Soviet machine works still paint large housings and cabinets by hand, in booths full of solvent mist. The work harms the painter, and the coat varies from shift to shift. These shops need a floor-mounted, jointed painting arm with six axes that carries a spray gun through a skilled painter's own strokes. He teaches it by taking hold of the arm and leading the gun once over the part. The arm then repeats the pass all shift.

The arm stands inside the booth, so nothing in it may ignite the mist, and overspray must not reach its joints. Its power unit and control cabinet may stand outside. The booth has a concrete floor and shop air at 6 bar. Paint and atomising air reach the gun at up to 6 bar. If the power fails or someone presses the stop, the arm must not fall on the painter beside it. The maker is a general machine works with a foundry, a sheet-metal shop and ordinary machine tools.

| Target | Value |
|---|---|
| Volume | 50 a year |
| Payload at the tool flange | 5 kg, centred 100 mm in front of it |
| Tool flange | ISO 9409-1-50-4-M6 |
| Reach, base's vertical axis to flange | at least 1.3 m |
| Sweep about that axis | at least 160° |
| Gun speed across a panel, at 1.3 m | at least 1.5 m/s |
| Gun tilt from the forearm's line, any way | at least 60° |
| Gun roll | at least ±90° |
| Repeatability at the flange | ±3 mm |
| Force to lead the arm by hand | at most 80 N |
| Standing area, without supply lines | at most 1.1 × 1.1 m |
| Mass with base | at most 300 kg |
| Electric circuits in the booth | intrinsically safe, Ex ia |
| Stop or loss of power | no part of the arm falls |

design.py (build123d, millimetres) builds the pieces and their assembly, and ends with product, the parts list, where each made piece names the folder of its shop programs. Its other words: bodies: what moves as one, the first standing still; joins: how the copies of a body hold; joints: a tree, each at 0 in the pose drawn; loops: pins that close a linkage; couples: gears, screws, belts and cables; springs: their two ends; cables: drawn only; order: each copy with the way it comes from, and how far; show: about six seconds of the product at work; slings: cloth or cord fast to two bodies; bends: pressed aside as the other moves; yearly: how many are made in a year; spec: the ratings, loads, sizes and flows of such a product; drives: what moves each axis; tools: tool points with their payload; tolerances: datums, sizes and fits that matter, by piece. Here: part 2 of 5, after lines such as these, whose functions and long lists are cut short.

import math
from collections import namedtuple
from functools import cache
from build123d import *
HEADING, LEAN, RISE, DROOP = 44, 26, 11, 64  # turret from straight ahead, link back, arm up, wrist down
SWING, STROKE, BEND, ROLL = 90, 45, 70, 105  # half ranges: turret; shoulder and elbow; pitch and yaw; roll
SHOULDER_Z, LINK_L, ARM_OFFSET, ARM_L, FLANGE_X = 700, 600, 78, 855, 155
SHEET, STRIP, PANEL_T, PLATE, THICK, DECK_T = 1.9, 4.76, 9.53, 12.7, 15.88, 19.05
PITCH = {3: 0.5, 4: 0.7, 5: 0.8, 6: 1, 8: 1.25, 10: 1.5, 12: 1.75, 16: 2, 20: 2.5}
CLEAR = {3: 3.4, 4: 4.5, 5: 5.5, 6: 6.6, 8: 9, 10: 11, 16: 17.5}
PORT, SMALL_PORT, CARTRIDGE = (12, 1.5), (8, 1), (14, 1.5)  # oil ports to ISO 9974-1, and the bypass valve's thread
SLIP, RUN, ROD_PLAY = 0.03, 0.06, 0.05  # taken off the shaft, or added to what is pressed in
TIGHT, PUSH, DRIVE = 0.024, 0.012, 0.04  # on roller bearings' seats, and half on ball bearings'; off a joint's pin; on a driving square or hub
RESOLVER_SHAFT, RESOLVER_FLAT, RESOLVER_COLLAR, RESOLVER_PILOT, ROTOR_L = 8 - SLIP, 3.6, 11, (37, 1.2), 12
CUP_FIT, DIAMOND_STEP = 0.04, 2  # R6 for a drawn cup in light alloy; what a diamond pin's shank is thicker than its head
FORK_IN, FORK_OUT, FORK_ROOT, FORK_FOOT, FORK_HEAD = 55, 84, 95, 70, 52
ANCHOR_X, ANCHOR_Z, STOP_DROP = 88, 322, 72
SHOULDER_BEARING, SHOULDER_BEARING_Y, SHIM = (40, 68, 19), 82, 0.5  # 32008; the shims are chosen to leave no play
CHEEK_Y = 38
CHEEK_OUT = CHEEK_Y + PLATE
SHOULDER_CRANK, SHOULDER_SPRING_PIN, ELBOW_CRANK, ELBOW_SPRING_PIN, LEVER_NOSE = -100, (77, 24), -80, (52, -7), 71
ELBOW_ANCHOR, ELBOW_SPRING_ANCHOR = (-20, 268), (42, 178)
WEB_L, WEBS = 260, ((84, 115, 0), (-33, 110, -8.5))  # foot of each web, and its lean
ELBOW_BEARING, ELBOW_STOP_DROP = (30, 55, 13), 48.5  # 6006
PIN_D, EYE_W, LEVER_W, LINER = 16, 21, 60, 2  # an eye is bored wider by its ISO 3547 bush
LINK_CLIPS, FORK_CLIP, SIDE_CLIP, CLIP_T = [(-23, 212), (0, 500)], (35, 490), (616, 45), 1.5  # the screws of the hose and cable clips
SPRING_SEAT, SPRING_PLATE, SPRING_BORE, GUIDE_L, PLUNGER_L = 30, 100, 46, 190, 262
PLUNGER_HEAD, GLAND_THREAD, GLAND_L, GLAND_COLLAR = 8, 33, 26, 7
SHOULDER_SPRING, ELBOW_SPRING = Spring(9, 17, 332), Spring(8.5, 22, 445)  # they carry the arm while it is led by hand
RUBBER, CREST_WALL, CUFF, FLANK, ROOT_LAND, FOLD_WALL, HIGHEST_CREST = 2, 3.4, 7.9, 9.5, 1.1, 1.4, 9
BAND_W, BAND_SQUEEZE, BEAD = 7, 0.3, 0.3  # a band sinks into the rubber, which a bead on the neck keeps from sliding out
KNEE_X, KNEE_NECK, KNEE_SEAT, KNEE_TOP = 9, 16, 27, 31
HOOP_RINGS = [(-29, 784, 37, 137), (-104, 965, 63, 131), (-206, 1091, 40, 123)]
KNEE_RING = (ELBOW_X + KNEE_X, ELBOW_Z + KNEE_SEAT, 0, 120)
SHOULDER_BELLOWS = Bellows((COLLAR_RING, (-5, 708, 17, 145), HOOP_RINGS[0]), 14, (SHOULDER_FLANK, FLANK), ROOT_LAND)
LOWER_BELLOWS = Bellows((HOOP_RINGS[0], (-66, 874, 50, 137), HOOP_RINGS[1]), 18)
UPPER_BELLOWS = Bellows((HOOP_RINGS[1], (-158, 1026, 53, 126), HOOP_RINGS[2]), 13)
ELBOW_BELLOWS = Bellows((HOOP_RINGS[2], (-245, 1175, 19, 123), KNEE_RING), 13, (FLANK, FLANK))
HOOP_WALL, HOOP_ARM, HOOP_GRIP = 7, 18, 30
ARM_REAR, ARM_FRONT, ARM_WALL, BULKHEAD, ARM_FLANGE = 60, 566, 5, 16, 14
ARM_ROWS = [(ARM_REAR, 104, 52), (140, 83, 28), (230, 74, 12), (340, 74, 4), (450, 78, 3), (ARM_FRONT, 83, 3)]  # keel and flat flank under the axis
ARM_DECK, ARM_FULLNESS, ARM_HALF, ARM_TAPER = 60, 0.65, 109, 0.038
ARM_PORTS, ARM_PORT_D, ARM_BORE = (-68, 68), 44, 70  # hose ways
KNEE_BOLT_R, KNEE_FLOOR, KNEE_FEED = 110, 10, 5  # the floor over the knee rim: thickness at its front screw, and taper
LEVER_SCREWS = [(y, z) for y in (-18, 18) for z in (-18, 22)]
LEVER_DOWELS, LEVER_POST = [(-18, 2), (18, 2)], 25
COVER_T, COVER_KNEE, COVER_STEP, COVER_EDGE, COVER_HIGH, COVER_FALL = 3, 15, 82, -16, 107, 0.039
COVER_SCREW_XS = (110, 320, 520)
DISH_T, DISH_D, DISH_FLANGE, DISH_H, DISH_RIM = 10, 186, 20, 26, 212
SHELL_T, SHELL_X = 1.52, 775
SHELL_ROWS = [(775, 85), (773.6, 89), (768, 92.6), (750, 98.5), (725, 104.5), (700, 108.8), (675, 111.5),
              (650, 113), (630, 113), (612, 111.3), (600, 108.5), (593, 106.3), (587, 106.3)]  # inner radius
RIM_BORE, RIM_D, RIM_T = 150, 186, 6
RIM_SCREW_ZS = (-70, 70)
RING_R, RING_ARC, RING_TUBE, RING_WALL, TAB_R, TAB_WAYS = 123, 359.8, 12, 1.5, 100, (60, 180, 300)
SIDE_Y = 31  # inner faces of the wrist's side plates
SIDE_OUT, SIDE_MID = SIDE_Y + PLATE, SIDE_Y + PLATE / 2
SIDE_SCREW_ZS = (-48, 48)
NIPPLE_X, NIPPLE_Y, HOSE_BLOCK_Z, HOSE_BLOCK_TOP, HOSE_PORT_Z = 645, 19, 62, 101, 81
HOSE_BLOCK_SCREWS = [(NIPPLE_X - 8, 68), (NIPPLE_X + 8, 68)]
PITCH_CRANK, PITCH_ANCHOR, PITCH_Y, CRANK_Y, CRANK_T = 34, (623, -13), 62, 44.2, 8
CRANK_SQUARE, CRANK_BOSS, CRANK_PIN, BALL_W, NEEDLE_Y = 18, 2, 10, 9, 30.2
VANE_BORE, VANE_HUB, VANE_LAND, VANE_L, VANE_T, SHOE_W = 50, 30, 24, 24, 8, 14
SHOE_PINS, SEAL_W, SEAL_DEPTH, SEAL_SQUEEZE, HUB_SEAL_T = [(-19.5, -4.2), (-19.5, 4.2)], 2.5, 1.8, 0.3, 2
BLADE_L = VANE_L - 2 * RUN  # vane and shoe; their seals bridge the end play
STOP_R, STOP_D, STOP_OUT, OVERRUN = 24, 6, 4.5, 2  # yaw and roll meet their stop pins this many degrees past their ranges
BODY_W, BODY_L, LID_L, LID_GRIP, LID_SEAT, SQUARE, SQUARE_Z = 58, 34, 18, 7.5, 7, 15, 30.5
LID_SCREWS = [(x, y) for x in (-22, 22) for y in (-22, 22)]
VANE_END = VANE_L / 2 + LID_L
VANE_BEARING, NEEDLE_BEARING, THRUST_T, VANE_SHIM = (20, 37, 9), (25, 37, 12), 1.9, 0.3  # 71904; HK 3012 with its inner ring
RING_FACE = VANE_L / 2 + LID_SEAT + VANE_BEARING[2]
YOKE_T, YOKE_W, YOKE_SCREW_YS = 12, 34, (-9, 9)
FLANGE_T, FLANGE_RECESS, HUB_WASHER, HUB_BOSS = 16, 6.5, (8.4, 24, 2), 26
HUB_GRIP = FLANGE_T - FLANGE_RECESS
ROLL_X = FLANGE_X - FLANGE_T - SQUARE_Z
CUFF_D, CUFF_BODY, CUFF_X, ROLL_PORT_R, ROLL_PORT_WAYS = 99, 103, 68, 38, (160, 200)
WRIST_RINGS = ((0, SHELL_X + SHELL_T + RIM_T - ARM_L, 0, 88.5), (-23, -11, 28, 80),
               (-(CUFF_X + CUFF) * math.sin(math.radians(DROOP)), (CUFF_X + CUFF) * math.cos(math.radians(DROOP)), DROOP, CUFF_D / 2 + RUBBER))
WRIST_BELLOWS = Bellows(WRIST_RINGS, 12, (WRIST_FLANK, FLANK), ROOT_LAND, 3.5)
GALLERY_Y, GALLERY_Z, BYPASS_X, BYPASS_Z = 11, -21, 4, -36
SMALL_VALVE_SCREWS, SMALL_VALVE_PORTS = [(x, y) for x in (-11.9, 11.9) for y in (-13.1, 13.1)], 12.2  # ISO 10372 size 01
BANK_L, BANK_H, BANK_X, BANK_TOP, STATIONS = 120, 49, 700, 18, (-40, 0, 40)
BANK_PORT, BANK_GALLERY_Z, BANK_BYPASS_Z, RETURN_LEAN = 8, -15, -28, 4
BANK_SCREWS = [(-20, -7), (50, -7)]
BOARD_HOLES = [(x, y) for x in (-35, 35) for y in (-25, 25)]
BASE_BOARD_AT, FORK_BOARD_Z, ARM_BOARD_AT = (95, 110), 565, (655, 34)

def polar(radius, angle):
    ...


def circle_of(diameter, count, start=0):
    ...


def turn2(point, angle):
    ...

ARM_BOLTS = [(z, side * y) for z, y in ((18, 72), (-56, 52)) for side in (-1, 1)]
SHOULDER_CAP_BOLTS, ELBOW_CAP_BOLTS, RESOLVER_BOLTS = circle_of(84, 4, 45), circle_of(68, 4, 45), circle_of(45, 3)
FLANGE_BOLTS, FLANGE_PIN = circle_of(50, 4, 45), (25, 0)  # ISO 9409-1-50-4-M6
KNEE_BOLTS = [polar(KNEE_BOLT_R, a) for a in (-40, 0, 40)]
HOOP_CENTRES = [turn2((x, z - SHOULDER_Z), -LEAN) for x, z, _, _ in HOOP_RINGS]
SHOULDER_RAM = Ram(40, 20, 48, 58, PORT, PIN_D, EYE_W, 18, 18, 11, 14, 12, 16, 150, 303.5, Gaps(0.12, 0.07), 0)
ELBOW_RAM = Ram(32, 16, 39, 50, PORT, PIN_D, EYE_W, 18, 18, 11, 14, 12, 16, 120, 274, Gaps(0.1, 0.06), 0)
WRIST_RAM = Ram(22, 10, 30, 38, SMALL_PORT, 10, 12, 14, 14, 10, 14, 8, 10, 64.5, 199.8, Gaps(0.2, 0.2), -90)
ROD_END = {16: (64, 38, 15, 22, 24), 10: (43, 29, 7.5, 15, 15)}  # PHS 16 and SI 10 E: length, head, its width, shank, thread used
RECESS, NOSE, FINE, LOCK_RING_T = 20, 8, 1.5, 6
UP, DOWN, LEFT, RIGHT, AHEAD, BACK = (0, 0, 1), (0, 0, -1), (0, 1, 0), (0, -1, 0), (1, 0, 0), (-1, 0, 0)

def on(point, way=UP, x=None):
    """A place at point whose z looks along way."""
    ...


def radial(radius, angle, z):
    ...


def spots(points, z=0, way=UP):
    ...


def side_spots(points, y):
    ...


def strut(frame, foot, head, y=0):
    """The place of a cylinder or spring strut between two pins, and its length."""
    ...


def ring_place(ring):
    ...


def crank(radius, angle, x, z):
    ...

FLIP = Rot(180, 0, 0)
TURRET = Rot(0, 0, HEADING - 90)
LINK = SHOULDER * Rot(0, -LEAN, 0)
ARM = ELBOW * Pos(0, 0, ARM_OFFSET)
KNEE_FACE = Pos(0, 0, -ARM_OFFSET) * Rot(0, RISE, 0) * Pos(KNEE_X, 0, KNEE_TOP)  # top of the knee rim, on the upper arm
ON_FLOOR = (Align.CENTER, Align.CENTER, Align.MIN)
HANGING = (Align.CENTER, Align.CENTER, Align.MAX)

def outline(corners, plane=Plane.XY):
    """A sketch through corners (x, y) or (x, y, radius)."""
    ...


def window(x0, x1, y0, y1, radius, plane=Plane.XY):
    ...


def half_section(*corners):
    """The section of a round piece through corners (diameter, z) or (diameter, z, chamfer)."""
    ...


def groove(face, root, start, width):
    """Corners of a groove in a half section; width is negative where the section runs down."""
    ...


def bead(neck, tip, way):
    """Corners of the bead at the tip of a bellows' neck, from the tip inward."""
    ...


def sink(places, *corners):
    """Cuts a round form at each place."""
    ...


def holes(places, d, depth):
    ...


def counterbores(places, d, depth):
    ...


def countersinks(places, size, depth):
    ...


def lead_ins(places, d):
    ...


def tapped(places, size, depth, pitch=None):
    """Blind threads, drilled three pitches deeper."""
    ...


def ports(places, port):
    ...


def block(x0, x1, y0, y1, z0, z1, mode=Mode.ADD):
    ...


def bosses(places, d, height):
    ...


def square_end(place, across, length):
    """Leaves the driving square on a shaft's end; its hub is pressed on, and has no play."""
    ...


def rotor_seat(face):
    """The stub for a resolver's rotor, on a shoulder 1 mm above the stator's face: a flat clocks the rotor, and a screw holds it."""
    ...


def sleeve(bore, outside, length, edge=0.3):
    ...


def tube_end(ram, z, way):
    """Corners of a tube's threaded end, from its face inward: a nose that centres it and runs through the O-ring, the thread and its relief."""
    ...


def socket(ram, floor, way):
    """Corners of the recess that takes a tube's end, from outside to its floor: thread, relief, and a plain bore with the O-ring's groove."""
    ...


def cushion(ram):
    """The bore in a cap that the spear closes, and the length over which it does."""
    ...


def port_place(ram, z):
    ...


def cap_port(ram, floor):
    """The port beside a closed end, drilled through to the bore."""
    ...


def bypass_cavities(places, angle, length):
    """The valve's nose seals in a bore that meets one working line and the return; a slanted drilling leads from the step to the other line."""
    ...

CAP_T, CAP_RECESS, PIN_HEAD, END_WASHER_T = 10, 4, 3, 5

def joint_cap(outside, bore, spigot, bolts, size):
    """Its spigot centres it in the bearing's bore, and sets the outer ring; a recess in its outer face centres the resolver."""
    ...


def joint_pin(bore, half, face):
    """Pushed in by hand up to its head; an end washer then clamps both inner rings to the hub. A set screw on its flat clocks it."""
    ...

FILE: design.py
SHOULDER_PIN_Y, ELBOW_PIN_Y = SHOULDER_BEARING_Y - 0.2, CHEEK_OUT - 1.5


def make_shoulder_pin():
    return joint_pin(SHOULDER_BEARING[0], SHOULDER_PIN_Y, FORK_OUT + CAP_T)


def make_stop_bar():
    with BuildPart() as part:
        revolve(half_section((0, -FORK_OUT), (PIN_D + SLIP, -FORK_OUT, 1), (PIN_D + SLIP, FORK_OUT, 1), (0, FORK_OUT)), Axis.Z)
    return part.part


# ================================================================ cylinders and spring struts
def eye(pin, width, length, corner=0):
    """Flats and a cross hole turn a round stub into an eye; flats that are milled from the side end in a round corner."""
    for side in (-1, 1):
        flat = side * width / 2, side * 2 * pin, -2 * pin, length
        if corner:
            extrude(window(*flat, corner, Plane.YZ), 2 * pin, both=True, mode=Mode.SUBTRACT)
        else:
            block(-2 * pin, 2 * pin, *flat, Mode.SUBTRACT)
    holes([on((0, width / 2, 0), LEFT)], pin + LINER, width)


def ram_cap(ram):
    floor = ram.eye + ram.floor
    with BuildPart() as part:
        revolve(half_section((0, -ram.pin), (2 * ram.pin + 2, -ram.pin, 3), (2 * ram.pin + 2, ram.eye),
                             (ram.outside, ram.eye, 0.5), *socket(ram, floor, 1), (0, floor)), Axis.Z)
        eye(ram.pin, ram.eye_w, ram.eye - 0.5, 4 if ram.port_turn else 0)
        cap_port(ram, floor)
    return part.part


def ram_tube(ram):
    with BuildPart() as part:
        revolve(half_section(*tube_end(ram, 0, 1), *tube_end(ram, ram.piston + ram.stroke, -1)[::-1]), Axis.Z)
    return part.part


def ram_head(ram):
    """Guides and seals the rod; its port opens into the ring of oil round the rod."""
    top, seal = ram.floor + ram.guide, ram.floor + ram.guide / 2
    place = port_place(ram, ram.floor / 2)
    with BuildPart() as part:
        revolve(half_section(*socket(ram, 0, -1), (ram.rod + 4, 0), (ram.rod + 4, ram.floor - 2.5), (ram.rod, ram.floor - 2.5, 0.5),
                             *groove(ram.rod, ram.rod + 3.3, seal - 1.3, 2.65), (ram.rod, top, 0.5), (ram.outside, top, 1)), Axis.Z)
        block(-ram.outside, ram.outside, ram.outside / 2 - 2, ram.outside, -RECESS, top, Mode.SUBTRACT)
        counterbores([place], ram.port[0], ram.outside / 2 - 2)
    return part.part


def ram_piston(ram):
    """Its boss centres it on the rod, and cushions the stroke's outer end in the head."""
    d, boss, top = ram.bore - RUN, ram.rod + 4 - ram.gaps.boss, ram.piston + cushion(ram)[1]
    with BuildPart() as part:
        revolve(half_section((ram.piston_thread, 0), (d, 0, 1), *groove(d, ram.bore - 4.2, ram.piston / 2 - 1.6, 3.2), (d, ram.piston, 1),
                             (boss, ram.piston), (boss, top, 0.3), (ram.rod, top, 0.3), (ram.rod, ram.piston),
                             (ram.piston_thread, ram.piston)), Axis.Z)
        holes(spots(circle_of((ram.bore + ram.piston_thread) / 2 - 1, 2, 20), 0, DOWN), 3, 3.5)  # for a pin spanner
    return part.part


def lock_ring(ram, spanner):
    """A head or rack cap is screwed home, backed off until its port points the right way, and locked by this ring."""
    with BuildPart() as part:
        revolve(half_section((ram.thread, 0), (ram.outside, 0, 0.5), (ram.outside, LOCK_RING_T, 0.5), (ram.thread, LOCK_RING_T)), Axis.Z)
        Box(2 * ram.outside, spanner, 4 * LOCK_RING_T, mode=Mode.INTERSECT)
    return part.part


def rod_ends(ram):
    """Where the rod's outer thread starts and ends, from the piston's back."""
    face = ram.closed - ram.eye - ram.floor - ROD_END[ram.tip][0]
    return face - ram.tip / 2, face + ROD_END[ram.tip][4]


def ram_rod(ram):
    """Its inner end is the spear that cushions the stroke in the cap; the head goes on from that end, over a chamfer."""
    (start, end), d, inner = rod_ends(ram), ram.rod - ROD_PLAY, ram.piston_thread
    spear, reach = cushion(ram)[0] - ram.gaps.spear, cushion(ram)[1]
    with BuildPart() as part:
        revolve(half_section((0, -reach), (spear, -reach, 0.5), (spear, 1), (inner, 1, 0.7), (inner, ram.piston - 3),
                             (inner - 2.4, ram.piston - 3), (inner - 2.4, ram.piston), (d, ram.piston, 0.6),
                             (d, start - 4, 0.5), (ram.tip - 1.3 * PITCH[ram.tip], start - 4),
                             (ram.tip - 1.3 * PITCH[ram.tip], start), (ram.tip, start), (ram.tip, end, 1.2), (0, end)), Axis.Z)
    return part.part


def make_shoulder_cylinder_cap():
    return ram_cap(SHOULDER_RAM)


def make_shoulder_cylinder_tube():
    return ram_tube(SHOULDER_RAM)


def make_shoulder_cylinder_head():
    return ram_head(SHOULDER_RAM)


def make_shoulder_lock_ring():
    return lock_ring(SHOULDER_RAM, 55)


def make_shoulder_piston():
    return ram_piston(SHOULDER_RAM)


def make_shoulder_piston_rod():
    return ram_rod(SHOULDER_RAM)


def make_elbow_cylinder_cap():
    return ram_cap(ELBOW_RAM)


def make_elbow_cylinder_tube():
    return ram_tube(ELBOW_RAM)


def make_elbow_cylinder_head():
    return ram_head(ELBOW_RAM)


def make_elbow_lock_ring():
    return lock_ring(ELBOW_RAM, 46)


def make_elbow_piston():
    return ram_piston(ELBOW_RAM)


def make_elbow_piston_rod():
    return ram_rod(ELBOW_RAM)


def make_wrist_cylinder_cap():
    return ram_cap(WRIST_RAM)


def make_wrist_cylinder_tube():
    return ram_tube(WRIST_RAM)


def make_wrist_cylinder_head():
    return ram_head(WRIST_RAM)


def make_wrist_lock_ring():
    return lock_ring(WRIST_RAM, 36)


def make_wrist_piston():
    return ram_piston(WRIST_RAM)


def make_wrist_piston_rod():
    return ram_rod(WRIST_RAM)


BUSH = (16, 22, 30)


def make_spring_guide():
    """Eye, spring seat and the tube that keeps the spring straight."""
    floor = GUIDE_L - GLAND_L
    with BuildPart() as part:
        revolve(half_section((0, -PIN_D), (34, -PIN_D, 3), (34, 22), (66, 22, 0.5), (66, SPRING_SEAT, 0.5),
                             (SPRING_BORE - 1, SPRING_SEAT), (SPRING_BORE - 1, SPRING_SEAT + 10, 0.5),
                             (SPRING_BORE - 3, SPRING_SEAT + 10), (SPRING_BORE - 3, GUIDE_L, 1), (GLAND_THREAD, GUIDE_L),
                             (GLAND_THREAD, floor - 1), (GLAND_THREAD + 0.2, floor - 1), (GLAND_THREAD + 0.2, floor - 4), (0, floor - 4)), Axis.Z)
        holes([Pos(0, 0, GUIDE_L)], 25, GUIDE_L - SPRING_SEAT)
        holes(side_spots([(0, SPRING_SEAT + 3)], SPRING_BORE / 2), 3, 12)  # vent
        eye(PIN_D, EYE_W, 21)
    return part.part


def make_spring_gland():
    """Carries the bush and stops the plunger's head, so that a strut keeps its spring when it is unpinned."""
    with BuildPart() as part:
        revolve(half_section((BUSH[1], -GLAND_L), (GLAND_THREAD, -GLAND_L, 1), *groove(GLAND_THREAD, GLAND_THREAD - 2.3, -4, 4)[:3],
                             (SPRING_BORE - 4, 0), (SPRING_BORE - 4, GLAND_COLLAR, 2), (BUSH[1], GLAND_COLLAR, 0.5)), Axis.Z)
        holes(spots(circle_of(31, 2, 20), GLAND_COLLAR), 4, 4)  # for a pin spanner
    return part.part


PLUNGER_THREAD = 85


def make_spring_plunger():
    start = PLUNGER_L - PLUNGER_THREAD
    with BuildPart() as part:
        revolve(half_section((0, 0), (24.6, 0, 1), (24.6, PLUNGER_HEAD), (16 - RUN, PLUNGER_HEAD), (16 - RUN, start - 4), (13.4, start - 4),
                             (13.4, start), (16, start), (16, PLUNGER_L, 1.2), (0, PLUNGER_L)), Axis.Z)
    return part.part


def make_spring_plate():
    """Screwed along the plunger to set the preload, and locked by a nut."""
    with BuildPart() as part:
        revolve(half_section((16, -10), (SPRING_BORE - 1, -10, 1), (SPRING_BORE - 1, 0), (66, 0, 0.5), (66, 2.5), (30, 10), (16, 10)), Axis.Z)
        holes(spots(circle_of(54, 2, 20), 0, DOWN), 5, 10)  # for a pin spanner
    return part.part


SHOULDER_CYLINDER = strut(TURRET, (-ANCHOR_X, ANCHOR_Z), crank(SHOULDER_CRANK, LEAN, 0, SHOULDER_Z))
SHOULDER_STRUT = strut(TURRET, (ANCHOR_X, ANCHOR_Z), tuple(Vector(0, SHOULDER_Z) + turn2(SHOULDER_SPRING_PIN, LEAN)))
ELBOW_CYLINDER = strut(LINK, ELBOW_ANCHOR, crank(ELBOW_CRANK, -LEAN, 0, LINK_L))
ELBOW_STRUT = strut(LINK, ELBOW_SPRING_ANCHOR, tuple(Vector(0, LINK_L) + turn2(ELBOW_SPRING_PIN, -LEAN)))
WRIST_CYLINDER = strut(ARM, PITCH_ANCHOR, crank(PITCH_CRANK, -90 - DROOP, ARM_L, 0), PITCH_Y)


def make_shoulder_spring():
    return sleeve(SPRING_BORE, SPRING_BORE + 2 * SHOULDER_SPRING.wire, SHOULDER_STRUT[1] - SPRING_SEAT - SPRING_PLATE, 0)


def make_elbow_spring():
    return sleeve(SPRING_BORE, SPRING_BORE + 2 * ELBOW_SPRING.wire, ELBOW_STRUT[1] - SPRING_SEAT - SPRING_PLATE, 0)


CLIP_PLAY = 0.5


def clevis_pin(grip):
    """Head on z = 0, with a DIN 6799 groove."""
    d, end = PIN_D - SLIP, -grip - 5
    with BuildPart() as part:
        revolve(half_section((0, 3), (21, 3, 0.5), (21, 0), (d, 0), *groove(d, 12, -grip - CLIP_PLAY, -1.35), (d, end, 1), (0, end)), Axis.Z)
    return part.part


def make_short_pin():
    return clevis_pin(LEVER_W)


def make_long_pin():
    return clevis_pin(2 * CHEEK_OUT)


def make_pin_spacer():
    return sleeve(PIN_D + 0.5, 22, CHEEK_Y - EYE_W / 2 - 0.2)


# ================================================================ lower link
LINK_PINS = [(SHOULDER_CRANK, 0), SHOULDER_SPRING_PIN, ELBOW_ANCHOR, ELBOW_SPRING_ANCHOR]
HUB_D, HUB_Y = 56, SHOULDER_BEARING_Y - SHOULDER_BEARING[2]


def make_link_cheek():
    """Drawn flat: x forward, y along the link from the shoulder."""
    head = LINK_L + 42
    with BuildPart() as part:
        extrude(outline([(-66, -35, 20), (95, -35, 30), (95, 385, 60), (33, 550, 60), (47, head, 40), (-42, head, 41), (-42, 530, 80), (-80, 385, 60),
                         (-38, 90, 40), (-120, 14, 18), (-120, -16, 18)]), PLATE)
        extrude(window(-12, 62, 108, 152, 20), PLATE, mode=Mode.SUBTRACT)
        extrude(window(-44, 0, 283, 355, 12), PLATE, mode=Mode.SUBTRACT)  # for the cylinder's lower union
        extrude(window(18, 66, 310, 425, 20), PLATE, mode=Mode.SUBTRACT)
        extrude(window(-90, -28, 420, 478, 14), PLATE, mode=Mode.SUBTRACT)  # for its upper union
        holes([Pos(0, LINK_L) * p for p in spots([turn2(ELBOW_SPRING_PIN, -LEAN)], PLATE)], 23, PLATE)  # notch that passes the strut's pin
        Hole(HUB_D / 2 + 0.1)
        holes(spots([(0, LINK_L)], PLATE), ELBOW_BEARING[1] - TIGHT / 2, PLATE)
        lead_ins([on((0, LINK_L, PLATE)), on((0, LINK_L, 0), DOWN)], ELBOW_BEARING[1])
        holes([Pos(0, LINK_L) * p for p in spots(ELBOW_CAP_BOLTS, PLATE)], 5, PLATE)
        holes(spots([(0, LINK_L - ELBOW_STOP_DROP)], PLATE), 8, PLATE)
        holes(spots(LINK_PINS, PLATE), PIN_D, PLATE)
        holes(spots(HOOP_CENTRES, PLATE), 6, PLATE)
        holes(spots(LINK_CLIPS, PLATE), 5, PLATE)
    return part.part


def make_link_web():
    with BuildPart() as part:
        Box(WEB_L, 2 * CHEEK_Y, STRIP, align=(Align.MIN, Align.CENTER, Align.MIN))
    return part.part


def make_link_hub():
    bore = SHOULDER_BEARING[0]
    with BuildPart() as part:
        revolve(half_section((bore, -HUB_Y, 1), (48, -HUB_Y), (HUB_D, 5 - HUB_Y), (HUB_D, HUB_Y - 5), (48, HUB_Y), (bore, HUB_Y, 1)), Axis.Z)
        holes([radial(HUB_D / 2, 0, 0)], 8, 12)
    return part.part


def hoop(ring):
    """Carries two bellows' cuffs; its arms are screwed to the link's cheeks."""
    radius = ring[3] - RUBBER
    with BuildPart() as part:
        with BuildSketch() as plan:
            Circle(radius)
            Circle(radius - HOOP_WALL, mode=Mode.SUBTRACT)
            Rectangle(HOOP_ARM, 2 * radius - HOOP_WALL)
            Rectangle(2 * HOOP_ARM, 2 * CHEEK_OUT, mode=Mode.SUBTRACT)
            fillet([v for v in plan.vertices() if abs(abs(v.X) - HOOP_ARM / 2) < 0.01 and abs(v.Y) > CHEEK_OUT + 1], 8)
        extrude(amount=THICK / 2, both=True)
        ends = side_spots([(0, 0)], radius) + side_spots([(0, 0)], -radius)
        counterbores(ends, 11, radius - CHEEK_OUT - HOOP_GRIP)
        holes(ends, CLEAR[6], radius - CHEEK_OUT)
    return part.part


def make_lower_hoop():
    return hoop(HOOP_RINGS[0])


def make_middle_hoop():
    return hoop(HOOP_RINGS[1])


def make_upper_hoop():
    return hoop(HOOP_RINGS[2])


# ================================================================ bellows
def ring_ends(ring, shift=0):
    """Rear and front point of a station, moved along its own axis."""
    return tuple((ring_place(ring) * Pos(side * ring[3], 0, shift)).position for side in (-1, 1))


def disc(rear, front, grow_rear=0, grow_front=0):
    across = (front - rear).normalized()
    rear, front = rear - across * grow_rear, front + across * grow_front
    plane = Plane((rear + front) / 2, -across, across.cross(Vector(LEFT)))
    return Face(Wire([Edge.make_circle((front - rear).length / 2, plane, start, start + 120) for start in (0, 120, 240)]))


def bellows_form(bellows, root_wall=0, crest_wall=0, past=0):
    """The solid inside a bellows' skin; the folds are round outside, and V-shaped inside. Over a joint they deepen inward
    where the bend closes them, so that each flank is long enough for the opposite bend. Those with a flat on each root are
    round inside too: their wall is thin and even, so that they shut closely."""
    first, middle, last = bellows.stations
    shifted = lambda ring, way: (*crank(way * CUFF, 90 + ring[2], *ring[:2]), *ring[2:])
    knots, count = (shifted(first, 1), middle, shifted(last, -1)), 2 * bellows.folds
    blend = lambda t: [a * (1 - t) * (1 - 2 * t) + 4 * b * t * (1 - t) + c * t * (2 * t - 1) for a, b, c in zip(*knots)]
    rings = [ring_ends(blend(k / count)) for k in range(count + 1)]
    steps = lambda k: [(b - a).length / 2 for a, b in zip(rings[k - 1], rings[k + 1])]
    heights = lambda k: [bellows.crest or min(step, HIGHEST_CREST) for step in steps(k)]
    depths = lambda k: [max(math.sqrt(max(flank ** 2 - step ** 2, 0)) - height, 0)
                        for flank, step, height in zip(bellows.flanks, steps(k), heights(k))]
    land = bellows.land if root_wall else 0
    cuff = lambda ends: disc(*ends, -root_wall, -root_wall)
    tip = lambda depth: FOLD_WALL + depth / 2 if land else crest_wall
    crest = lambda k: disc(*rings[k], *[height - tip(depth) for height, depth in zip(heights(k), depths(k))])
    sunk = lambda depth: depth + (FOLD_WALL if land else root_wall * (1 + depth / 8))
    root = lambda k: disc(*rings[k], *[-sunk(depth) for depth in depths(k)]) if 0 < k < count else cuff(rings[k])
    ends = cuff(ring_ends(first, -past)), cuff(ring_ends(last, past))
    beside = lambda k, way: root(k).moved(Pos(root(k).normal_at() * way * land))
    runs = [[ends[0], beside(0, 1)], [beside(count, -1), ends[1]],
            *[[beside(k - 1, 1), crest(k), beside(k + 1, -1)] for k in range(1, count, 2)],
            *[[beside(k, -1), beside(k, 1)] for k in range(2, count, 2) if land]]
    skin = [face for run in runs for face in Shell.make_loft([d.outer_wire() for d in run], ruled=root_wall > 0 and not land).faces()]
    return Solid(Shell([*ends, *skin])).fix()


def bellows_piece(bellows):
    with BuildPart() as part:
        add(bellows_form(bellows), clean=False)
        add(bellows_form(bellows, RUBBER, CREST_WALL, 1), clean=False, mode=Mode.SUBTRACT)
    return part.part


def make_shoulder_bellows():
    return bellows_piece(SHOULDER_BELLOWS)


def make_lower_bellows():
    return bellows_piece(LOWER_BELLOWS)


def make_upper_bellows():
    return bellows_piece(UPPER_BELLOWS)


def make_elbow_bellows():
    return bellows_piece(ELBOW_BELLOWS)


def make_wrist_bellows():
    return bellows_piece(WRIST_BELLOWS)


# ================================================================ elbow and upper arm
LEVER_TOP, LEVER_SLOT_W, LEVER_PINS = 32, EYE_W + 0.4, [(ELBOW_CRANK, 0), ELBOW_SPRING_PIN]
LEVER_SLOTS = ((135 + RISE, 19.5), (225 + RISE, 36))  # for the rod ends: the way each floor looks, and its distance


def make_elbow_lever():
    """Two cranks about the elbow pin, and the post that the upper arm is bolted to"""
    post, top = ARM_REAR - LEVER_POST, ARM_OFFSET + 36
    under = [(ELBOW_CRANK - 16, 15, 13), (ELBOW_CRANK - 16, -14, 13), (-48, -24, 20),
             (48, -24, 20), (LEVER_NOSE, -18, 10), (LEVER_NOSE, 14, 10)]
    with BuildPart() as part:
        extrude(outline([*[turn2(c, -RISE) for c in under], (ARM_REAR, 14, 10), (ARM_REAR, top), (post, top, 5),
                         (post, LEVER_TOP, 12), (-60, LEVER_TOP)], Plane.XZ), LEVER_W / 2, both=True)
        with Locations(*[Rot(0, angle, 0) * Pos(0, 0, floor) for angle, floor in LEVER_SLOTS]):
            Box(300, LEVER_SLOT_W, 60, align=ON_FLOOR, mode=Mode.SUBTRACT)
        holes(side_spots([(0, 0)], LEVER_W / 2), ELBOW_BEARING[0], LEVER_W)
        holes(side_spots([turn2(pin, -RISE) for pin in LEVER_PINS], LEVER_W / 2), PIN_D, LEVER_W)
        holes([Pos(0, 0, LEVER_TOP)], 8, LEVER_TOP)
        holes([on((ARM_REAR, y, ARM_OFFSET + z), AHEAD) for y, z in LEVER_SCREWS], CLEAR[10], LEVER_POST)
        holes([on((ARM_REAR, y, ARM_OFFSET + z), AHEAD) for y, z in LEVER_DOWELS], 6.02, LEVER_POST)
    return part.part


def make_elbow_pin():
    return joint_pin(ELBOW_BEARING[0], ELBOW_PIN_Y, CHEEK_OUT + CAP_T)


def make_elbow_spacer():
    return sleeve(ELBOW_BEARING[0] + 0.2, 37, ELBOW_PIN_Y - ELBOW_BEARING[2] - LEVER_W / 2)


def make_elbow_cap():
    return joint_cap(80, ELBOW_BEARING[1], CHEEK_OUT - ELBOW_PIN_Y, ELBOW_CAP_BOLTS, 5)


def make_knee_rim():
    neck, seat, under = 2 * (KNEE_RING[3] - RUBBER), KNEE_SEAT - KNEE_TOP, KNEE_NECK - KNEE_TOP
    with BuildPart() as part:
        revolve(half_section((208, under, 0.5), (neck - 4, under), (neck + 2 * BEAD, under + 3), *bead(neck, under + 3, 1)[1:],
                             (neck, seat), (2 * KNEE_RING[3], seat), (2 * KNEE_RING[3], -1.5),
                             (246, -1.5, 0.3), (246, 0, 0.3), (208, 0, 0.5)), Axis.Z)
        holes(spots(KNEE_BOLTS), CLEAR[5], -under)
    return part.part


def arm_half(x):
    return ARM_HALF - ARM_TAPER * (x - ARM_REAR)


def flank(x, half, lean, z):
    return x, half - math.copysign(1, half) * z * math.tan(math.radians(lean))


def arch(x, half, lean, start, high, fullness, flat=0):
    """A quarter of a section, from a flank that leans in by its draft to the crown or the keel."""
    knee, way = start + fullness * (high - start), math.copysign(1, high)
    return Edge.make_bezier((*flank(x, half, lean, way * start), start), (*flank(x, half, lean, way * knee), knee),
                            (x, flat + fullness * (half - flat), high), (x, flat, high))


def arm_body(wall=0, stock=0):
    def side(x, half, depth, flat):
        deck, belly = arch(x, half, 2, 0, ARM_DECK - wall, ARM_FULLNESS), arch(x, half, 2, -flat, wall - depth, ARM_FULLNESS - flat / 200)
        return deck, Edge.make_line(deck @ 0, belly @ 0), belly

    rows = [(ARM_REAR - stock, *ARM_ROWS[0][1:]), *ARM_ROWS[1:-1], (ARM_FRONT + stock, *ARM_ROWS[-1][1:])]
    with BuildPart() as body:
        loft([Face(Wire([edge for way in (1, -1) for edge in side(x, way * (arm_half(x) - wall), *under)])) for x, *under in rows])
    return body.part


ARM_STOCK = 3


@cache
def arm_skin():
    """The casting's outside, with stock on both end faces."""
    with BuildPart() as part:
        add(arm_body(stock=ARM_STOCK))
        split(bisect_by=Plane(KNEE_FACE))
    return part.part


@cache
def arm_room():
    """The floor over the knee thickens toward the bulkhead, which feeds it as it freezes."""
    with BuildPart() as part:
        add(arm_body(ARM_WALL, ARM_STOCK))
        split(bisect_by=Plane(KNEE_FACE * Pos(KNEE_BOLT_R, 0, KNEE_FLOOR) * Rot(0, KNEE_FEED, 0)))
        block(ARM_REAR + BULKHEAD, ARM_FRONT - ARM_FLANGE, -200, 200, -200, 200, Mode.INTERSECT)
    return part.part


def cover_screw_places(out):
    return [on((x, side * (arm_half(x) + out), 0), (0, side, 0), UP) for x in COVER_SCREW_XS for side in (-1, 1)]


def make_upper_arm():
    with BuildPart() as part:
        add(arm_skin())
        block(ARM_REAR, ARM_FRONT, -200, 200, -200, 200, Mode.INTERSECT)
        add(arm_room(), mode=Mode.SUBTRACT)
        counterbores([on((ARM_REAR, y, 0), BACK) for y in ARM_PORTS], ARM_PORT_D, BULKHEAD + 1)
        holes([on((ARM_REAR, y, z), BACK) for y, z in LEVER_SCREWS], 10, BULKHEAD)
        holes([on((ARM_REAR, *LEVER_DOWELS[0]), BACK)], 6, BULKHEAD)
        holes([on((ARM_REAR, *LEVER_DOWELS[1]), BACK)], 6 + DIAMOND_STEP, 11)
        counterbores([on((ARM_FRONT, 0, 0), AHEAD)], ARM_BORE, ARM_FLANGE + 1)
        holes([on((ARM_FRONT, y, z), AHEAD) for z, y in ARM_BOLTS], 8, ARM_FLANGE)
        holes([KNEE_FACE * p for p in spots(KNEE_BOLTS, 0, DOWN)], 5, BULKHEAD)
        holes(cover_screw_places(1), 4, ARM_WALL + 3)
    return part.part


COVER_GAP, COVER_DRAFT = 0.4, 3
COVER_FLAT = 40  # width of the flat along its crown


def cover_body(wall, depth, front):
    """A round knee and a tapering hood, from depth under the axis upward; wall = 0 gives the inside."""
    def section(x):
        half = arm_half(x) + COVER_GAP + wall
        crown = arch(x, half, COVER_DRAFT, 8, COVER_HIGH - COVER_FALL * (x - COVER_KNEE) + wall, 0.5, COVER_FLAT / 2)
        return Face(Wire([crown, *Wire.make_polygon([crown @ 1, (x, 0, (crown @ 1).Z), (x, 0, -depth),
                                                     (*flank(x, half, COVER_DRAFT, -depth), -depth), crown @ 0], close=False).edges()]))

    knee, nose = section(COVER_KNEE), section(front)
    with BuildPart() as body:
        loft([knee, nose], ruled=True)
        revolve(knee, Axis((COVER_KNEE, 0, 0), UP), 90)
        mirror(about=Plane.XZ)
    return body.part


def make_arm_cover():
    """Coated on both sides with a solvent-proof, antistatic polyurethane paint, which its screws earth."""
    with BuildPart() as part:
        add(cover_body(COVER_T, 70, ARM_FRONT - 1))
        add(cover_body(0, 71, ARM_FRONT), mode=Mode.SUBTRACT)
        split(bisect_by=Plane(KNEE_FACE).offset(0.5))
        extrude(outline([(COVER_STEP - COVER_FALL * (100 + COVER_EDGE), -100), (ARM_FRONT, -100),
                         (ARM_FRONT, COVER_EDGE), (COVER_STEP, COVER_EDGE)], Plane.XZ),
                200, both=True, mode=Mode.SUBTRACT)
        countersinks(cover_screw_places(COVER_GAP + COVER_T + 0.4), 4, 6)
    return part.part


# ================================================================ forearm
SIDE_SCREWS = [(z, y) for z in SIDE_SCREW_ZS for y in (-SIDE_MID, SIDE_MID)]
RIM_SCREWS = [(z, y) for z in RIM_SCREW_ZS for y in (-SIDE_MID, SIDE_MID)]
GROMMETS, GROMMET_HOLE = [(74, -NIPPLE_Y), (74, NIPPLE_Y)], 18  # for paint and air
STUD_D = 14


def make_wrist_dish():
    """Closes the forearm housing at the rear and carries all that is in it."""
    with BuildPart() as part:
        revolve(half_section((58, -4, 1), (ARM_BORE - SLIP, -4, 0.5), (ARM_BORE - SLIP, 0),
                             (DISH_D, 0, 1), (DISH_D, DISH_FLANGE), (DISH_RIM, DISH_FLANGE, 0.5),
                             (DISH_RIM, DISH_H, 1), (DISH_D - 10, DISH_H, 0.5), (DISH_D - 10, DISH_T), (58, DISH_T, 1)), Axis.Z)
        holes(spots(ARM_BOLTS, DISH_T), CLEAR[8], DISH_T)
        holes(spots(GROMMETS, DISH_T), GROMMET_HOLE, DISH_T)
        countersinks(spots(SIDE_SCREWS, 0, DOWN), 6, DISH_T)
        holes(spots([polar(TAB_R, a) for a in TAB_WAYS], DISH_H), 5, DISH_H - DISH_FLANGE)
    return part.part

def make_wrist_side():
    """Its origin lies on the pitch axis, half way through the plate"""
    rear, shoulder, nose, half = ARM_FRONT + DISH_T - ARM_L, SHELL_X - ARM_L, 27, PLATE / 2
    upper = [(nose, nose, 26), (-11.5, nose, 26), (-25, 13.5, 10), (shoulder, 13.5, 8),
             (shoulder, 75, 2.2), (rear + 44, 75, 20), (rear + 20, 58, 20), (rear, 58)]
    here = lambda points, x=0, z=0: side_spots([(u + x - ARM_L, v + z) for u, v in points], half)
    with BuildPart() as part:
        extrude(outline([*upper, *[(x, -z, *r) for x, z, *r in upper[::-1]]], Plane.XZ), half, both=True)
        extrude(window(PITCH_ANCHOR[0] + 13 - ARM_L, shoulder - 13, -56, 3, 6, Plane.XZ), half, both=True, mode=Mode.SUBTRACT)
        extrude(window(shoulder - 72, shoulder - 16, 26, 60, 8, Plane.XZ), half, both=True, mode=Mode.SUBTRACT)
        holes(here([(ARM_L, 0)]), NEEDLE_BEARING[1] - CUP_FIT, PLATE)
        holes(here([PITCH_ANCHOR]), STUD_D, PLATE)
        holes(here([SIDE_CLIP]), 5, PLATE)
        holes(here(RESOLVER_BOLTS, ARM_L) + here(BOARD_HOLES, *ARM_BOARD_AT), 3, PLATE)
        holes(here(BANK_SCREWS, BANK_X, BANK_TOP) + here(HOSE_BLOCK_SCREWS), CLEAR[5], PLATE)
        tapped([on((rear, 0, z), BACK) for z in SIDE_SCREW_ZS], 6, 17)
        tapped([on((shoulder, 0, z), AHEAD) for z in RIM_SCREW_ZS], 4, 10)
    return part.part


def make_forearm_shell():
    """Its origin lies on the inside of its front face, z to the rear."""
    inner = [Vector(RIM_BORE / 2, 0), *[Vector(r, SHELL_X - x) for x, r in SHELL_ROWS]]
    ways = [(b - a).normalized() for a, b in zip(inner, inner[1:])]
    ways = [ways[0], ways[0], *[(a + b).normalized() for a, b in zip(ways[1:], ways[2:])], ways[-1]]
    outer = [p + Vector(w.Y, -w.X) * SHELL_T for p, w in zip(inner, ways)]
    with BuildPart() as part:
        with BuildSketch(Plane.XZ):
            with BuildLine():
                for skin in (inner, outer):
                    Line(*skin[:2])
                    Spline(*skin[1:], tangents=ways[1:])
                Line(inner[0], outer[0])
                Line(inner[-1], outer[-1])
            make_face()
        revolve(axis=Axis.Z)
        holes([on((125, y, SHELL_X - NIPPLE_X), AHEAD) for y in (-NIPPLE_Y, NIPPLE_Y)], 21, 22)
        holes(spots(RIM_SCREWS), CLEAR[4], SHELL_T)
    return part.part


def make_forearm_rim():
    neck = 2 * (WRIST_RINGS[0][3] - RUBBER)
    with BuildPart() as part:
        revolve(half_section((RIM_BORE, 0, 0.5), (RIM_D, 0, 0.5), (RIM_D, RIM_T, 1), (neck, RIM_T),
                             (neck, RIM_T + CUFF, 0.5), (neck - 5, RIM_T + CUFF, 0.5),
                             (neck - 5, RIM_T), (RIM_BORE, RIM_T, 0.5)), Axis.Z)
        holes(spots(RIM_SCREWS, RIM_T), CLEAR[4], RIM_T)
    return part.part


def make_rear_ring():
    with BuildPart() as part:
        with BuildSketch(Plane.XZ), Locations((RING_R, 0)):
            Circle(RING_TUBE / 2)
            Circle(RING_TUBE / 2 - RING_WALL, mode=Mode.SUBTRACT)
        revolve(axis=Axis.Z, revolution_arc=RING_ARC)
    return part.part


def make_ring_tab():
    with BuildPart() as part:
        reach = RING_R - RING_TUBE / 2 - TAB_R
        with BuildSketch():
            add(window(-6.5, reach + 5, -12, 12, 3))
            with Locations((-TAB_R, 0)):
                Circle(TAB_R + reach, mode=Mode.INTERSECT)
            Circle(CLEAR[5] / 2, mode=Mode.SUBTRACT)
        extrude(amount=STRIP)
    return part.part


HOSE_INLETS = [on((-16, y, HOSE_PORT_Z), BACK) for y in (-NIPPLE_Y, NIPPLE_Y)]
HOSE_OUTLETS = spots([(0, -NIPPLE_Y), (0, NIPPLE_Y)], HOSE_BLOCK_TOP)


def make_hose_block():
    """Turns paint and air up through the shell, and ties the side plates"""
    with BuildPart() as part:
        block(-16, 16, -SIDE_Y, SIDE_Y, HOSE_BLOCK_Z, HOSE_BLOCK_TOP)
        ports(HOSE_INLETS + HOSE_OUTLETS, PORT)
        holes(HOSE_OUTLETS, 8, HOSE_BLOCK_TOP - HOSE_PORT_Z + 2)
        for y in (-SIDE_Y, SIDE_Y):
            tapped(side_spots([(x - NIPPLE_X, z) for x, z in HOSE_BLOCK_SCREWS], y), 5, 9)
    return part.part


BANK_INLETS = [on((-BANK_L / 2, y, BANK_GALLERY_Z), BACK) for y in (BANK_PORT, -BANK_PORT)]
BANK_PLUGS = [on((BANK_L / 2, y, BANK_GALLERY_Z), AHEAD) for y in (BANK_PORT, -BANK_PORT)]
BANK_OUTLETS = spots([(s + x, 0) for s in STATIONS for x in (-BANK_PORT, BANK_PORT)], -BANK_H, DOWN)
BANK_BYPASSES = side_spots([(s + BYPASS_X, BANK_BYPASS_Z) for s in STATIONS], -SIDE_Y)


def make_wrist_manifold():
    """Three valve stations on one pressure and one return gallery"""
    at_stations = lambda points: spots([(s + x, y) for s in STATIONS for x, y in points])
    with BuildPart() as part:
        Box(BANK_L, 2 * SIDE_Y, BANK_H, align=HANGING)
        ports(BANK_INLETS + BANK_PLUGS + BANK_OUTLETS, SMALL_PORT)
        holes(BANK_INLETS, 7, BANK_L)
        holes(at_stations([(0, SMALL_VALVE_PORTS / 2)]), 3.8, -BANK_GALLERY_Z)
        holes([p * Rot(-RETURN_LEAN, 0, 0) * Pos(0, 0, 1) for p in at_stations([(0, -SMALL_VALVE_PORTS / 2)])], 3.8, 4 - BANK_BYPASS_Z)
        holes(at_stations(circle_of(SMALL_VALVE_PORTS, 2)), 3.8, BANK_H - 8)
        bypass_cavities(BANK_BYPASSES, 17, 20)
        tapped(at_stations(SMALL_VALVE_SCREWS), 4, 8.2)
        for y in (-SIDE_Y, SIDE_Y):
            tapped(side_spots(BANK_SCREWS, y), 5, 9)
    return part.part


STUD_COLLAR = PITCH_Y - WRIST_RAM.eye_w / 2 - SIDE_OUT
STUD_GROOVE = STUD_COLLAR + WRIST_RAM.eye_w + 0.3


def make_anchor_stud():
    """The wrist cylinder swings on it; its collar is drawn tight against the side plate"""
    d, end, spigot = WRIST_RAM.pin - SLIP, STUD_GROOVE + 3.5, STUD_D - SLIP
    with BuildPart() as part:
        revolve(half_section((0, -12), (spigot, -12, 0.5), (spigot, 0), (24, 0), (24, STUD_COLLAR - 0.1, 3), (d, STUD_COLLAR - 0.1),
                             *groove(d, 8, STUD_GROOVE, 1.1), (d, end, 0.5), (0, end)), Axis.Z)  # DIN 6799 groove
        tapped([on((0, 0, -12), DOWN)], 8, 14)
    return part.part


# ================================================================ wrist
YAW_PORTS = [on((-BODY_W / 2, y, 0), BACK) for y in (-12, 12)]
CRANK_GRIP = CRANK_T - HUB_WASHER[2] - 0.5


def make_gimbal():
    """The body of the yaw actuator, with the trunnions of the pitch axis."""
    collar, end, d = SIDE_OUT + 1, CRANK_Y + CRANK_GRIP - 0.2, NEEDLE_BEARING[0] + TIGHT
    seat_end = NEEDLE_Y + NEEDLE_BEARING[2]
    with BuildPart() as trunnions:
        revolve(half_section((0, -collar), (RESOLVER_COLLAR, -collar), (RESOLVER_COLLAR, -seat_end), (d, -seat_end, 0.5), (d, -NEEDLE_Y),
                             (29, -NEEDLE_Y), (29, NEEDLE_Y), (d, NEEDLE_Y), (d, end, 0.5), (0, end)), Axis.Z)
    with BuildPart() as part:
        Box(BODY_W, BODY_W, BODY_L)
        add(trunnions.part, rotation=(-90, 0, 0))
        rotor_seat(on((0, -SIDE_OUT, 0), RIGHT, UP))
        sink([Pos(), FLIP], (0, 0), (VANE_BORE, 0), (VANE_BORE, BODY_L / 2 - 0.8), (VANE_BORE + 1.6, BODY_L / 2), (0, BODY_L / 2))
        square_end(on((0, seat_end - 0.2, 0), LEFT), CRANK_SQUARE, 2 * CRANK_T)
        tapped([on((0, end, 0), LEFT)], 8, 16)
        holes(spots(LID_SCREWS, BODY_L / 2), 5, BODY_L)
        holes(YAW_PORTS, SMALL_PORT[0], 16)
    return part.part


def make_thrust_washer():
    """Holds the gimbal between the side plates; the needle bearing centres it."""
    return sleeve(NEEDLE_BEARING[1] + 0.4, 50, THRUST_T, 0)


BALL_SEAT = PITCH_Y - BALL_W / 2 - CRANK_Y


def make_pitch_crank():
    """Its pin is one piece with it; a screw clamps the rod end's ball against the pin's shoulder."""
    hub, nose, pin_end = 18, 10, BALL_SEAT + BALL_W - 0.3
    with BuildPart() as part:
        with BuildSketch():
            Circle(hub)
            with Locations((PITCH_CRANK, 0)):
                Circle(nose)
            flank = math.degrees(math.acos((hub - nose) / PITCH_CRANK))
            Polygon(polar(hub, -flank), crank(nose, -flank, PITCH_CRANK, 0), crank(nose, flank, PITCH_CRANK, 0), polar(hub, flank), align=None)
        extrude(amount=CRANK_T)
        bosses([FLIP], 29, CRANK_BOSS)
        bosses(spots([(PITCH_CRANK, 0)]), 14, BALL_SEAT)
        bosses(spots([(PITCH_CRANK, 0)]), CRANK_PIN - SLIP, pin_end)
        Box(CRANK_SQUARE, CRANK_SQUARE, 4 * CRANK_T, mode=Mode.SUBTRACT)
        counterbores([Pos(0, 0, CRANK_T)], 27, CRANK_T - CRANK_GRIP)
        tapped(spots([(PITCH_CRANK, 0)], pin_end), 5, 12)
    return part.part


LID_SPIGOT = (BODY_L - VANE_L) / 2


def make_vane_lid():
    """Closes a vane actuator at either end; its origin lies in the face that the vane runs on."""
    d, seat = VANE_BORE - SLIP, VANE_BEARING[1] - TIGHT / 2
    with BuildPart() as part:
        revolve(half_section((VANE_LAND, 0, 0.5), (d, 0), *groove(d, VANE_BORE - 2.4, 1.5, 2), (d, LID_SPIGOT), (77, LID_SPIGOT), (77, LID_L),
                             (seat, LID_L, 0.3), (seat, LID_SEAT), (32, LID_SEAT), (32, LID_SEAT - 0.5), (VANE_LAND, LID_SEAT - 0.5)), Axis.Z)
        Box(BODY_W, BODY_W, 4 * LID_L, mode=Mode.INTERSECT)
        counterbores(spots(LID_SCREWS, LID_L), 9.5, LID_L - LID_SPIGOT - LID_GRIP)
        holes(spots(LID_SCREWS, LID_L), CLEAR[5], LID_L - LID_SPIGOT)
        tapped(spots(RESOLVER_BOLTS, LID_L), 3, 6)
        holes(spots([(-STOP_R, 0)], LID_L), STOP_D, 10.2)
        holes(spots(SHOE_PINS, 0, DOWN), 3.1, 4.5)
    return part.part


VANE_ROOT, VANE_SEAT, VANE_TONGUE, SHAFT_SEAL = 3, 14.5, 18, VANE_L / 2 + 3.5
HUB_END, SEAL_FLOOR = VANE_L / 2 - HUB_SEAL_T, VANE_L / 2 - SEAL_DEPTH


def make_vane_shaft():
    """Its bearings stand back to back: the hub clamps one inner ring, a circlip holds the other, and a chosen shim under its outer ring
    preloads them."""
    land, d, seat, end = VANE_L / 2 + LID_SEAT, VANE_LAND - RUN, VANE_BEARING[0] + TIGHT / 2, SQUARE_Z + HUB_GRIP - 0.2
    with BuildPart() as part:
        revolve(half_section((0, -VANE_END - 1), (seat, -VANE_END - 1, 0.3), *groove(seat, 19, -RING_FACE - VANE_SHIM - 1.2, 1.3),  # DIN 471 groove
                             (seat, -land), (d, -land), *groove(d, VANE_LAND - 2.4, -SHAFT_SEAL - 1, 2), (d, -HUB_END),
                             (VANE_HUB - RUN, -HUB_END), (VANE_HUB - RUN, HUB_END), (d, HUB_END), *groove(d, VANE_LAND - 2.4, SHAFT_SEAL - 1, 2),
                             (d, land), (seat, land), (seat, end, 0.5), (0, end)), Axis.Z)
        rotor_seat(FLIP * Pos(0, 0, VANE_END))
        block(VANE_SEAT, VANE_HUB, -VANE_T, VANE_T, -HUB_END, HUB_END, Mode.SUBTRACT)
        with BuildSketch(Plane(on((VANE_ROOT, 0, 0), AHEAD))):
            SlotOverall(VANE_TONGUE, VANE_T)
        extrude(amount=VANE_HUB, mode=Mode.SUBTRACT)
        square_end(Pos(0, 0, RING_FACE - 0.2), SQUARE, FLANGE_T)
        tapped([Pos(0, 0, end)], 8, 16)
    return part.part


def seal_strip(inner, outer, half, width=SEAL_W):
    """A slice along x of the ring between two diameters."""
    with BuildPart() as strip:
        add(sleeve(inner, outer, 2 * half, 0).moved(Pos(0, 0, -half)))
        block(0, outer, -width / 2, width / 2, -half, half, Mode.INTERSECT)
    return strip.part


def seal_frame(inner, core, proud, width=SEAL_W):
    """The seal round a vane or shoe, or its groove; core is the diameter at which its opening starts."""
    with BuildPart() as frame:
        add(seal_strip(inner, VANE_BORE + 2 * proud, VANE_L / 2 + proud, width))
        add(seal_strip(core, VANE_BORE - 2 * SEAL_DEPTH, SEAL_FLOOR, 2 * width), mode=Mode.SUBTRACT)
    return frame.part


def make_vane():
    """Its tongue stands in the shaft's pocket; a seal runs over its tip and down both ends."""
    thick = VANE_T - SLIP
    with BuildPart() as part:
        Cylinder((VANE_BORE - RUN) / 2, BLADE_L)
        block(VANE_SEAT, VANE_BORE, -thick / 2, thick / 2, -VANE_L, VANE_L, Mode.INTERSECT)
        add(seal_frame(VANE_LAND, VANE_LAND - 1, 1), mode=Mode.SUBTRACT)
        with BuildSketch(Plane(on((VANE_SEAT, 0, 0), BACK))):
            SlotOverall(VANE_TONGUE - 0.2, thick)
        extrude(amount=VANE_SEAT - VANE_ROOT - 0.2)
    return part.part


def make_vane_seal():
    with BuildPart() as part:
        add(seal_frame(VANE_HUB - SEAL_SQUEEZE, VANE_LAND, SEAL_SQUEEZE, SEAL_W - 0.5))
    return part.part


def make_vane_shoe():
    """The fixed wall between the two chambers, with a seal all round it."""
    with BuildPart() as part:
        Cylinder((VANE_BORE - SLIP) / 2, BLADE_L)
        Hole(VANE_HUB / 2)
        block(-VANE_BORE, 0, -SHOE_W / 2, SHOE_W / 2, -VANE_L, VANE_L, Mode.INTERSECT)
        add(seal_frame(VANE_LAND, VANE_HUB + 2 * SEAL_DEPTH, 1), rotation=(0, 0, 180), mode=Mode.SUBTRACT)
        holes(spots(SHOE_PINS, VANE_L / 2), 3, VANE_L)
    return part.part


def make_shoe_seal():
    with BuildPart() as part:
        add(seal_frame(VANE_HUB - 2 * SEAL_SQUEEZE, VANE_HUB + 2 * SEAL_DEPTH, SEAL_SQUEEZE, SEAL_W - 0.5), rotation=(0, 0, 180))
    return part.part


def make_yoke():
    """Its boss clamps the bearing's inner ring, and its two ears meet the stop pin."""
    end, half, ear_y = ROLL_X - BODY_L / 2, YOKE_W / 2, STOP_R + 2
    ear_x = STOP_D / 2 - polar(STOP_R, BEND + OVERRUN)[0]
    side = [(ear_x, ear_y), (6, ear_y, 6), (22, half, 20), (end, half)]
    with BuildPart() as part:
        with BuildSketch() as plan:
            add(outline([*[(x, -y, *r) for x, y, *r in side], *side[::-1]]))
            Circle(half - 0.5)
            fillet([v for v in plan.vertices() if abs(v.X - ear_x) < 0.01 and abs(v.Y) < half], 6.5)
        extrude(amount=YOKE_T)
        bosses([FLIP], HUB_BOSS, SQUARE_Z - RING_FACE)
        Box(SQUARE, SQUARE, 4 * YOKE_T, mode=Mode.SUBTRACT)
        counterbores([Pos(0, 0, YOKE_T)], HUB_WASHER[1] + 2, YOKE_T - HUB_GRIP)
        tapped([on((end, y, YOKE_T / 2), AHEAD) for y in YOKE_SCREW_YS], 6, 13)
    return part.part


YOKE_SCREWS = [(SQUARE_Z + YOKE_T / 2, y) for y in YOKE_SCREW_YS]
ROLL_PORTS = spots([polar(ROLL_PORT_R, a) for a in ROLL_PORT_WAYS], -BODY_L / 2, DOWN)
ROLL_PLUGS = [radial(CUFF_BODY / 2, a, 4) for a in ROLL_PORT_WAYS]


def make_wrist_cuff():
    """The body of the roll actuator; its skirt takes the bellows."""
    half, rear = BODY_L / 2, CUFF_X - ROLL_X
    with BuildPart() as part:
        revolve(half_section((VANE_BORE, -half, 0.5), (CUFF_D - 5, -half), (CUFF_D - 5, rear, 0.5), *bead(CUFF_D, rear, 1),
                             (CUFF_D, rear + CUFF), (CUFF_BODY, rear + CUFF), (CUFF_BODY, half, 0.8), (VANE_BORE, half, 0.5)), Axis.Z)
        holes(spots(LID_SCREWS, half), 5, BODY_L)
        holes(spots(YOKE_SCREWS, half), CLEAR[6], BODY_L)
        ports(ROLL_PORTS, SMALL_PORT)
        holes(ROLL_PORTS, 3.5, half + 4)
        tapped(ROLL_PLUGS, 5, 8)
        holes(ROLL_PLUGS, 4.2, (CUFF_BODY - VANE_BORE) / 2 + 1)
    return part.part


def make_tool_flange():
    """ISO 9409-1-50-4-M6; its origin lies in the tool face. The stop pin runs in the groove in its back."""
    boss, sweep = RING_FACE - SQUARE_Z - FLANGE_T, ROLL + OVERRUN - 1
    with BuildPart() as part:
        revolve(half_section((0, boss), (HUB_BOSS, boss), (HUB_BOSS, -FLANGE_T), (63 - SLIP, -FLANGE_T, 0.5), (63 - SLIP, 0, 0.5),
                             (31.5, 0, 0.5), (31.5, -FLANGE_RECESS), (0, -FLANGE_RECESS)), Axis.Z)
        Box(SQUARE, SQUARE, 4 * FLANGE_T, mode=Mode.SUBTRACT)
        with BuildSketch(Plane.XY.offset(-FLANGE_T)):
            SlotArc(Edge.make_circle(STOP_R, Plane.XY, 180 - sweep, 180 + sweep), STOP_D + 1)
        extrude(amount=STOP_OUT, mode=Mode.SUBTRACT)
        holes(spots(FLANGE_BOLTS), 6, FLANGE_T)
        holes(spots([FLANGE_PIN]), 6, 9.7)
    return part.part
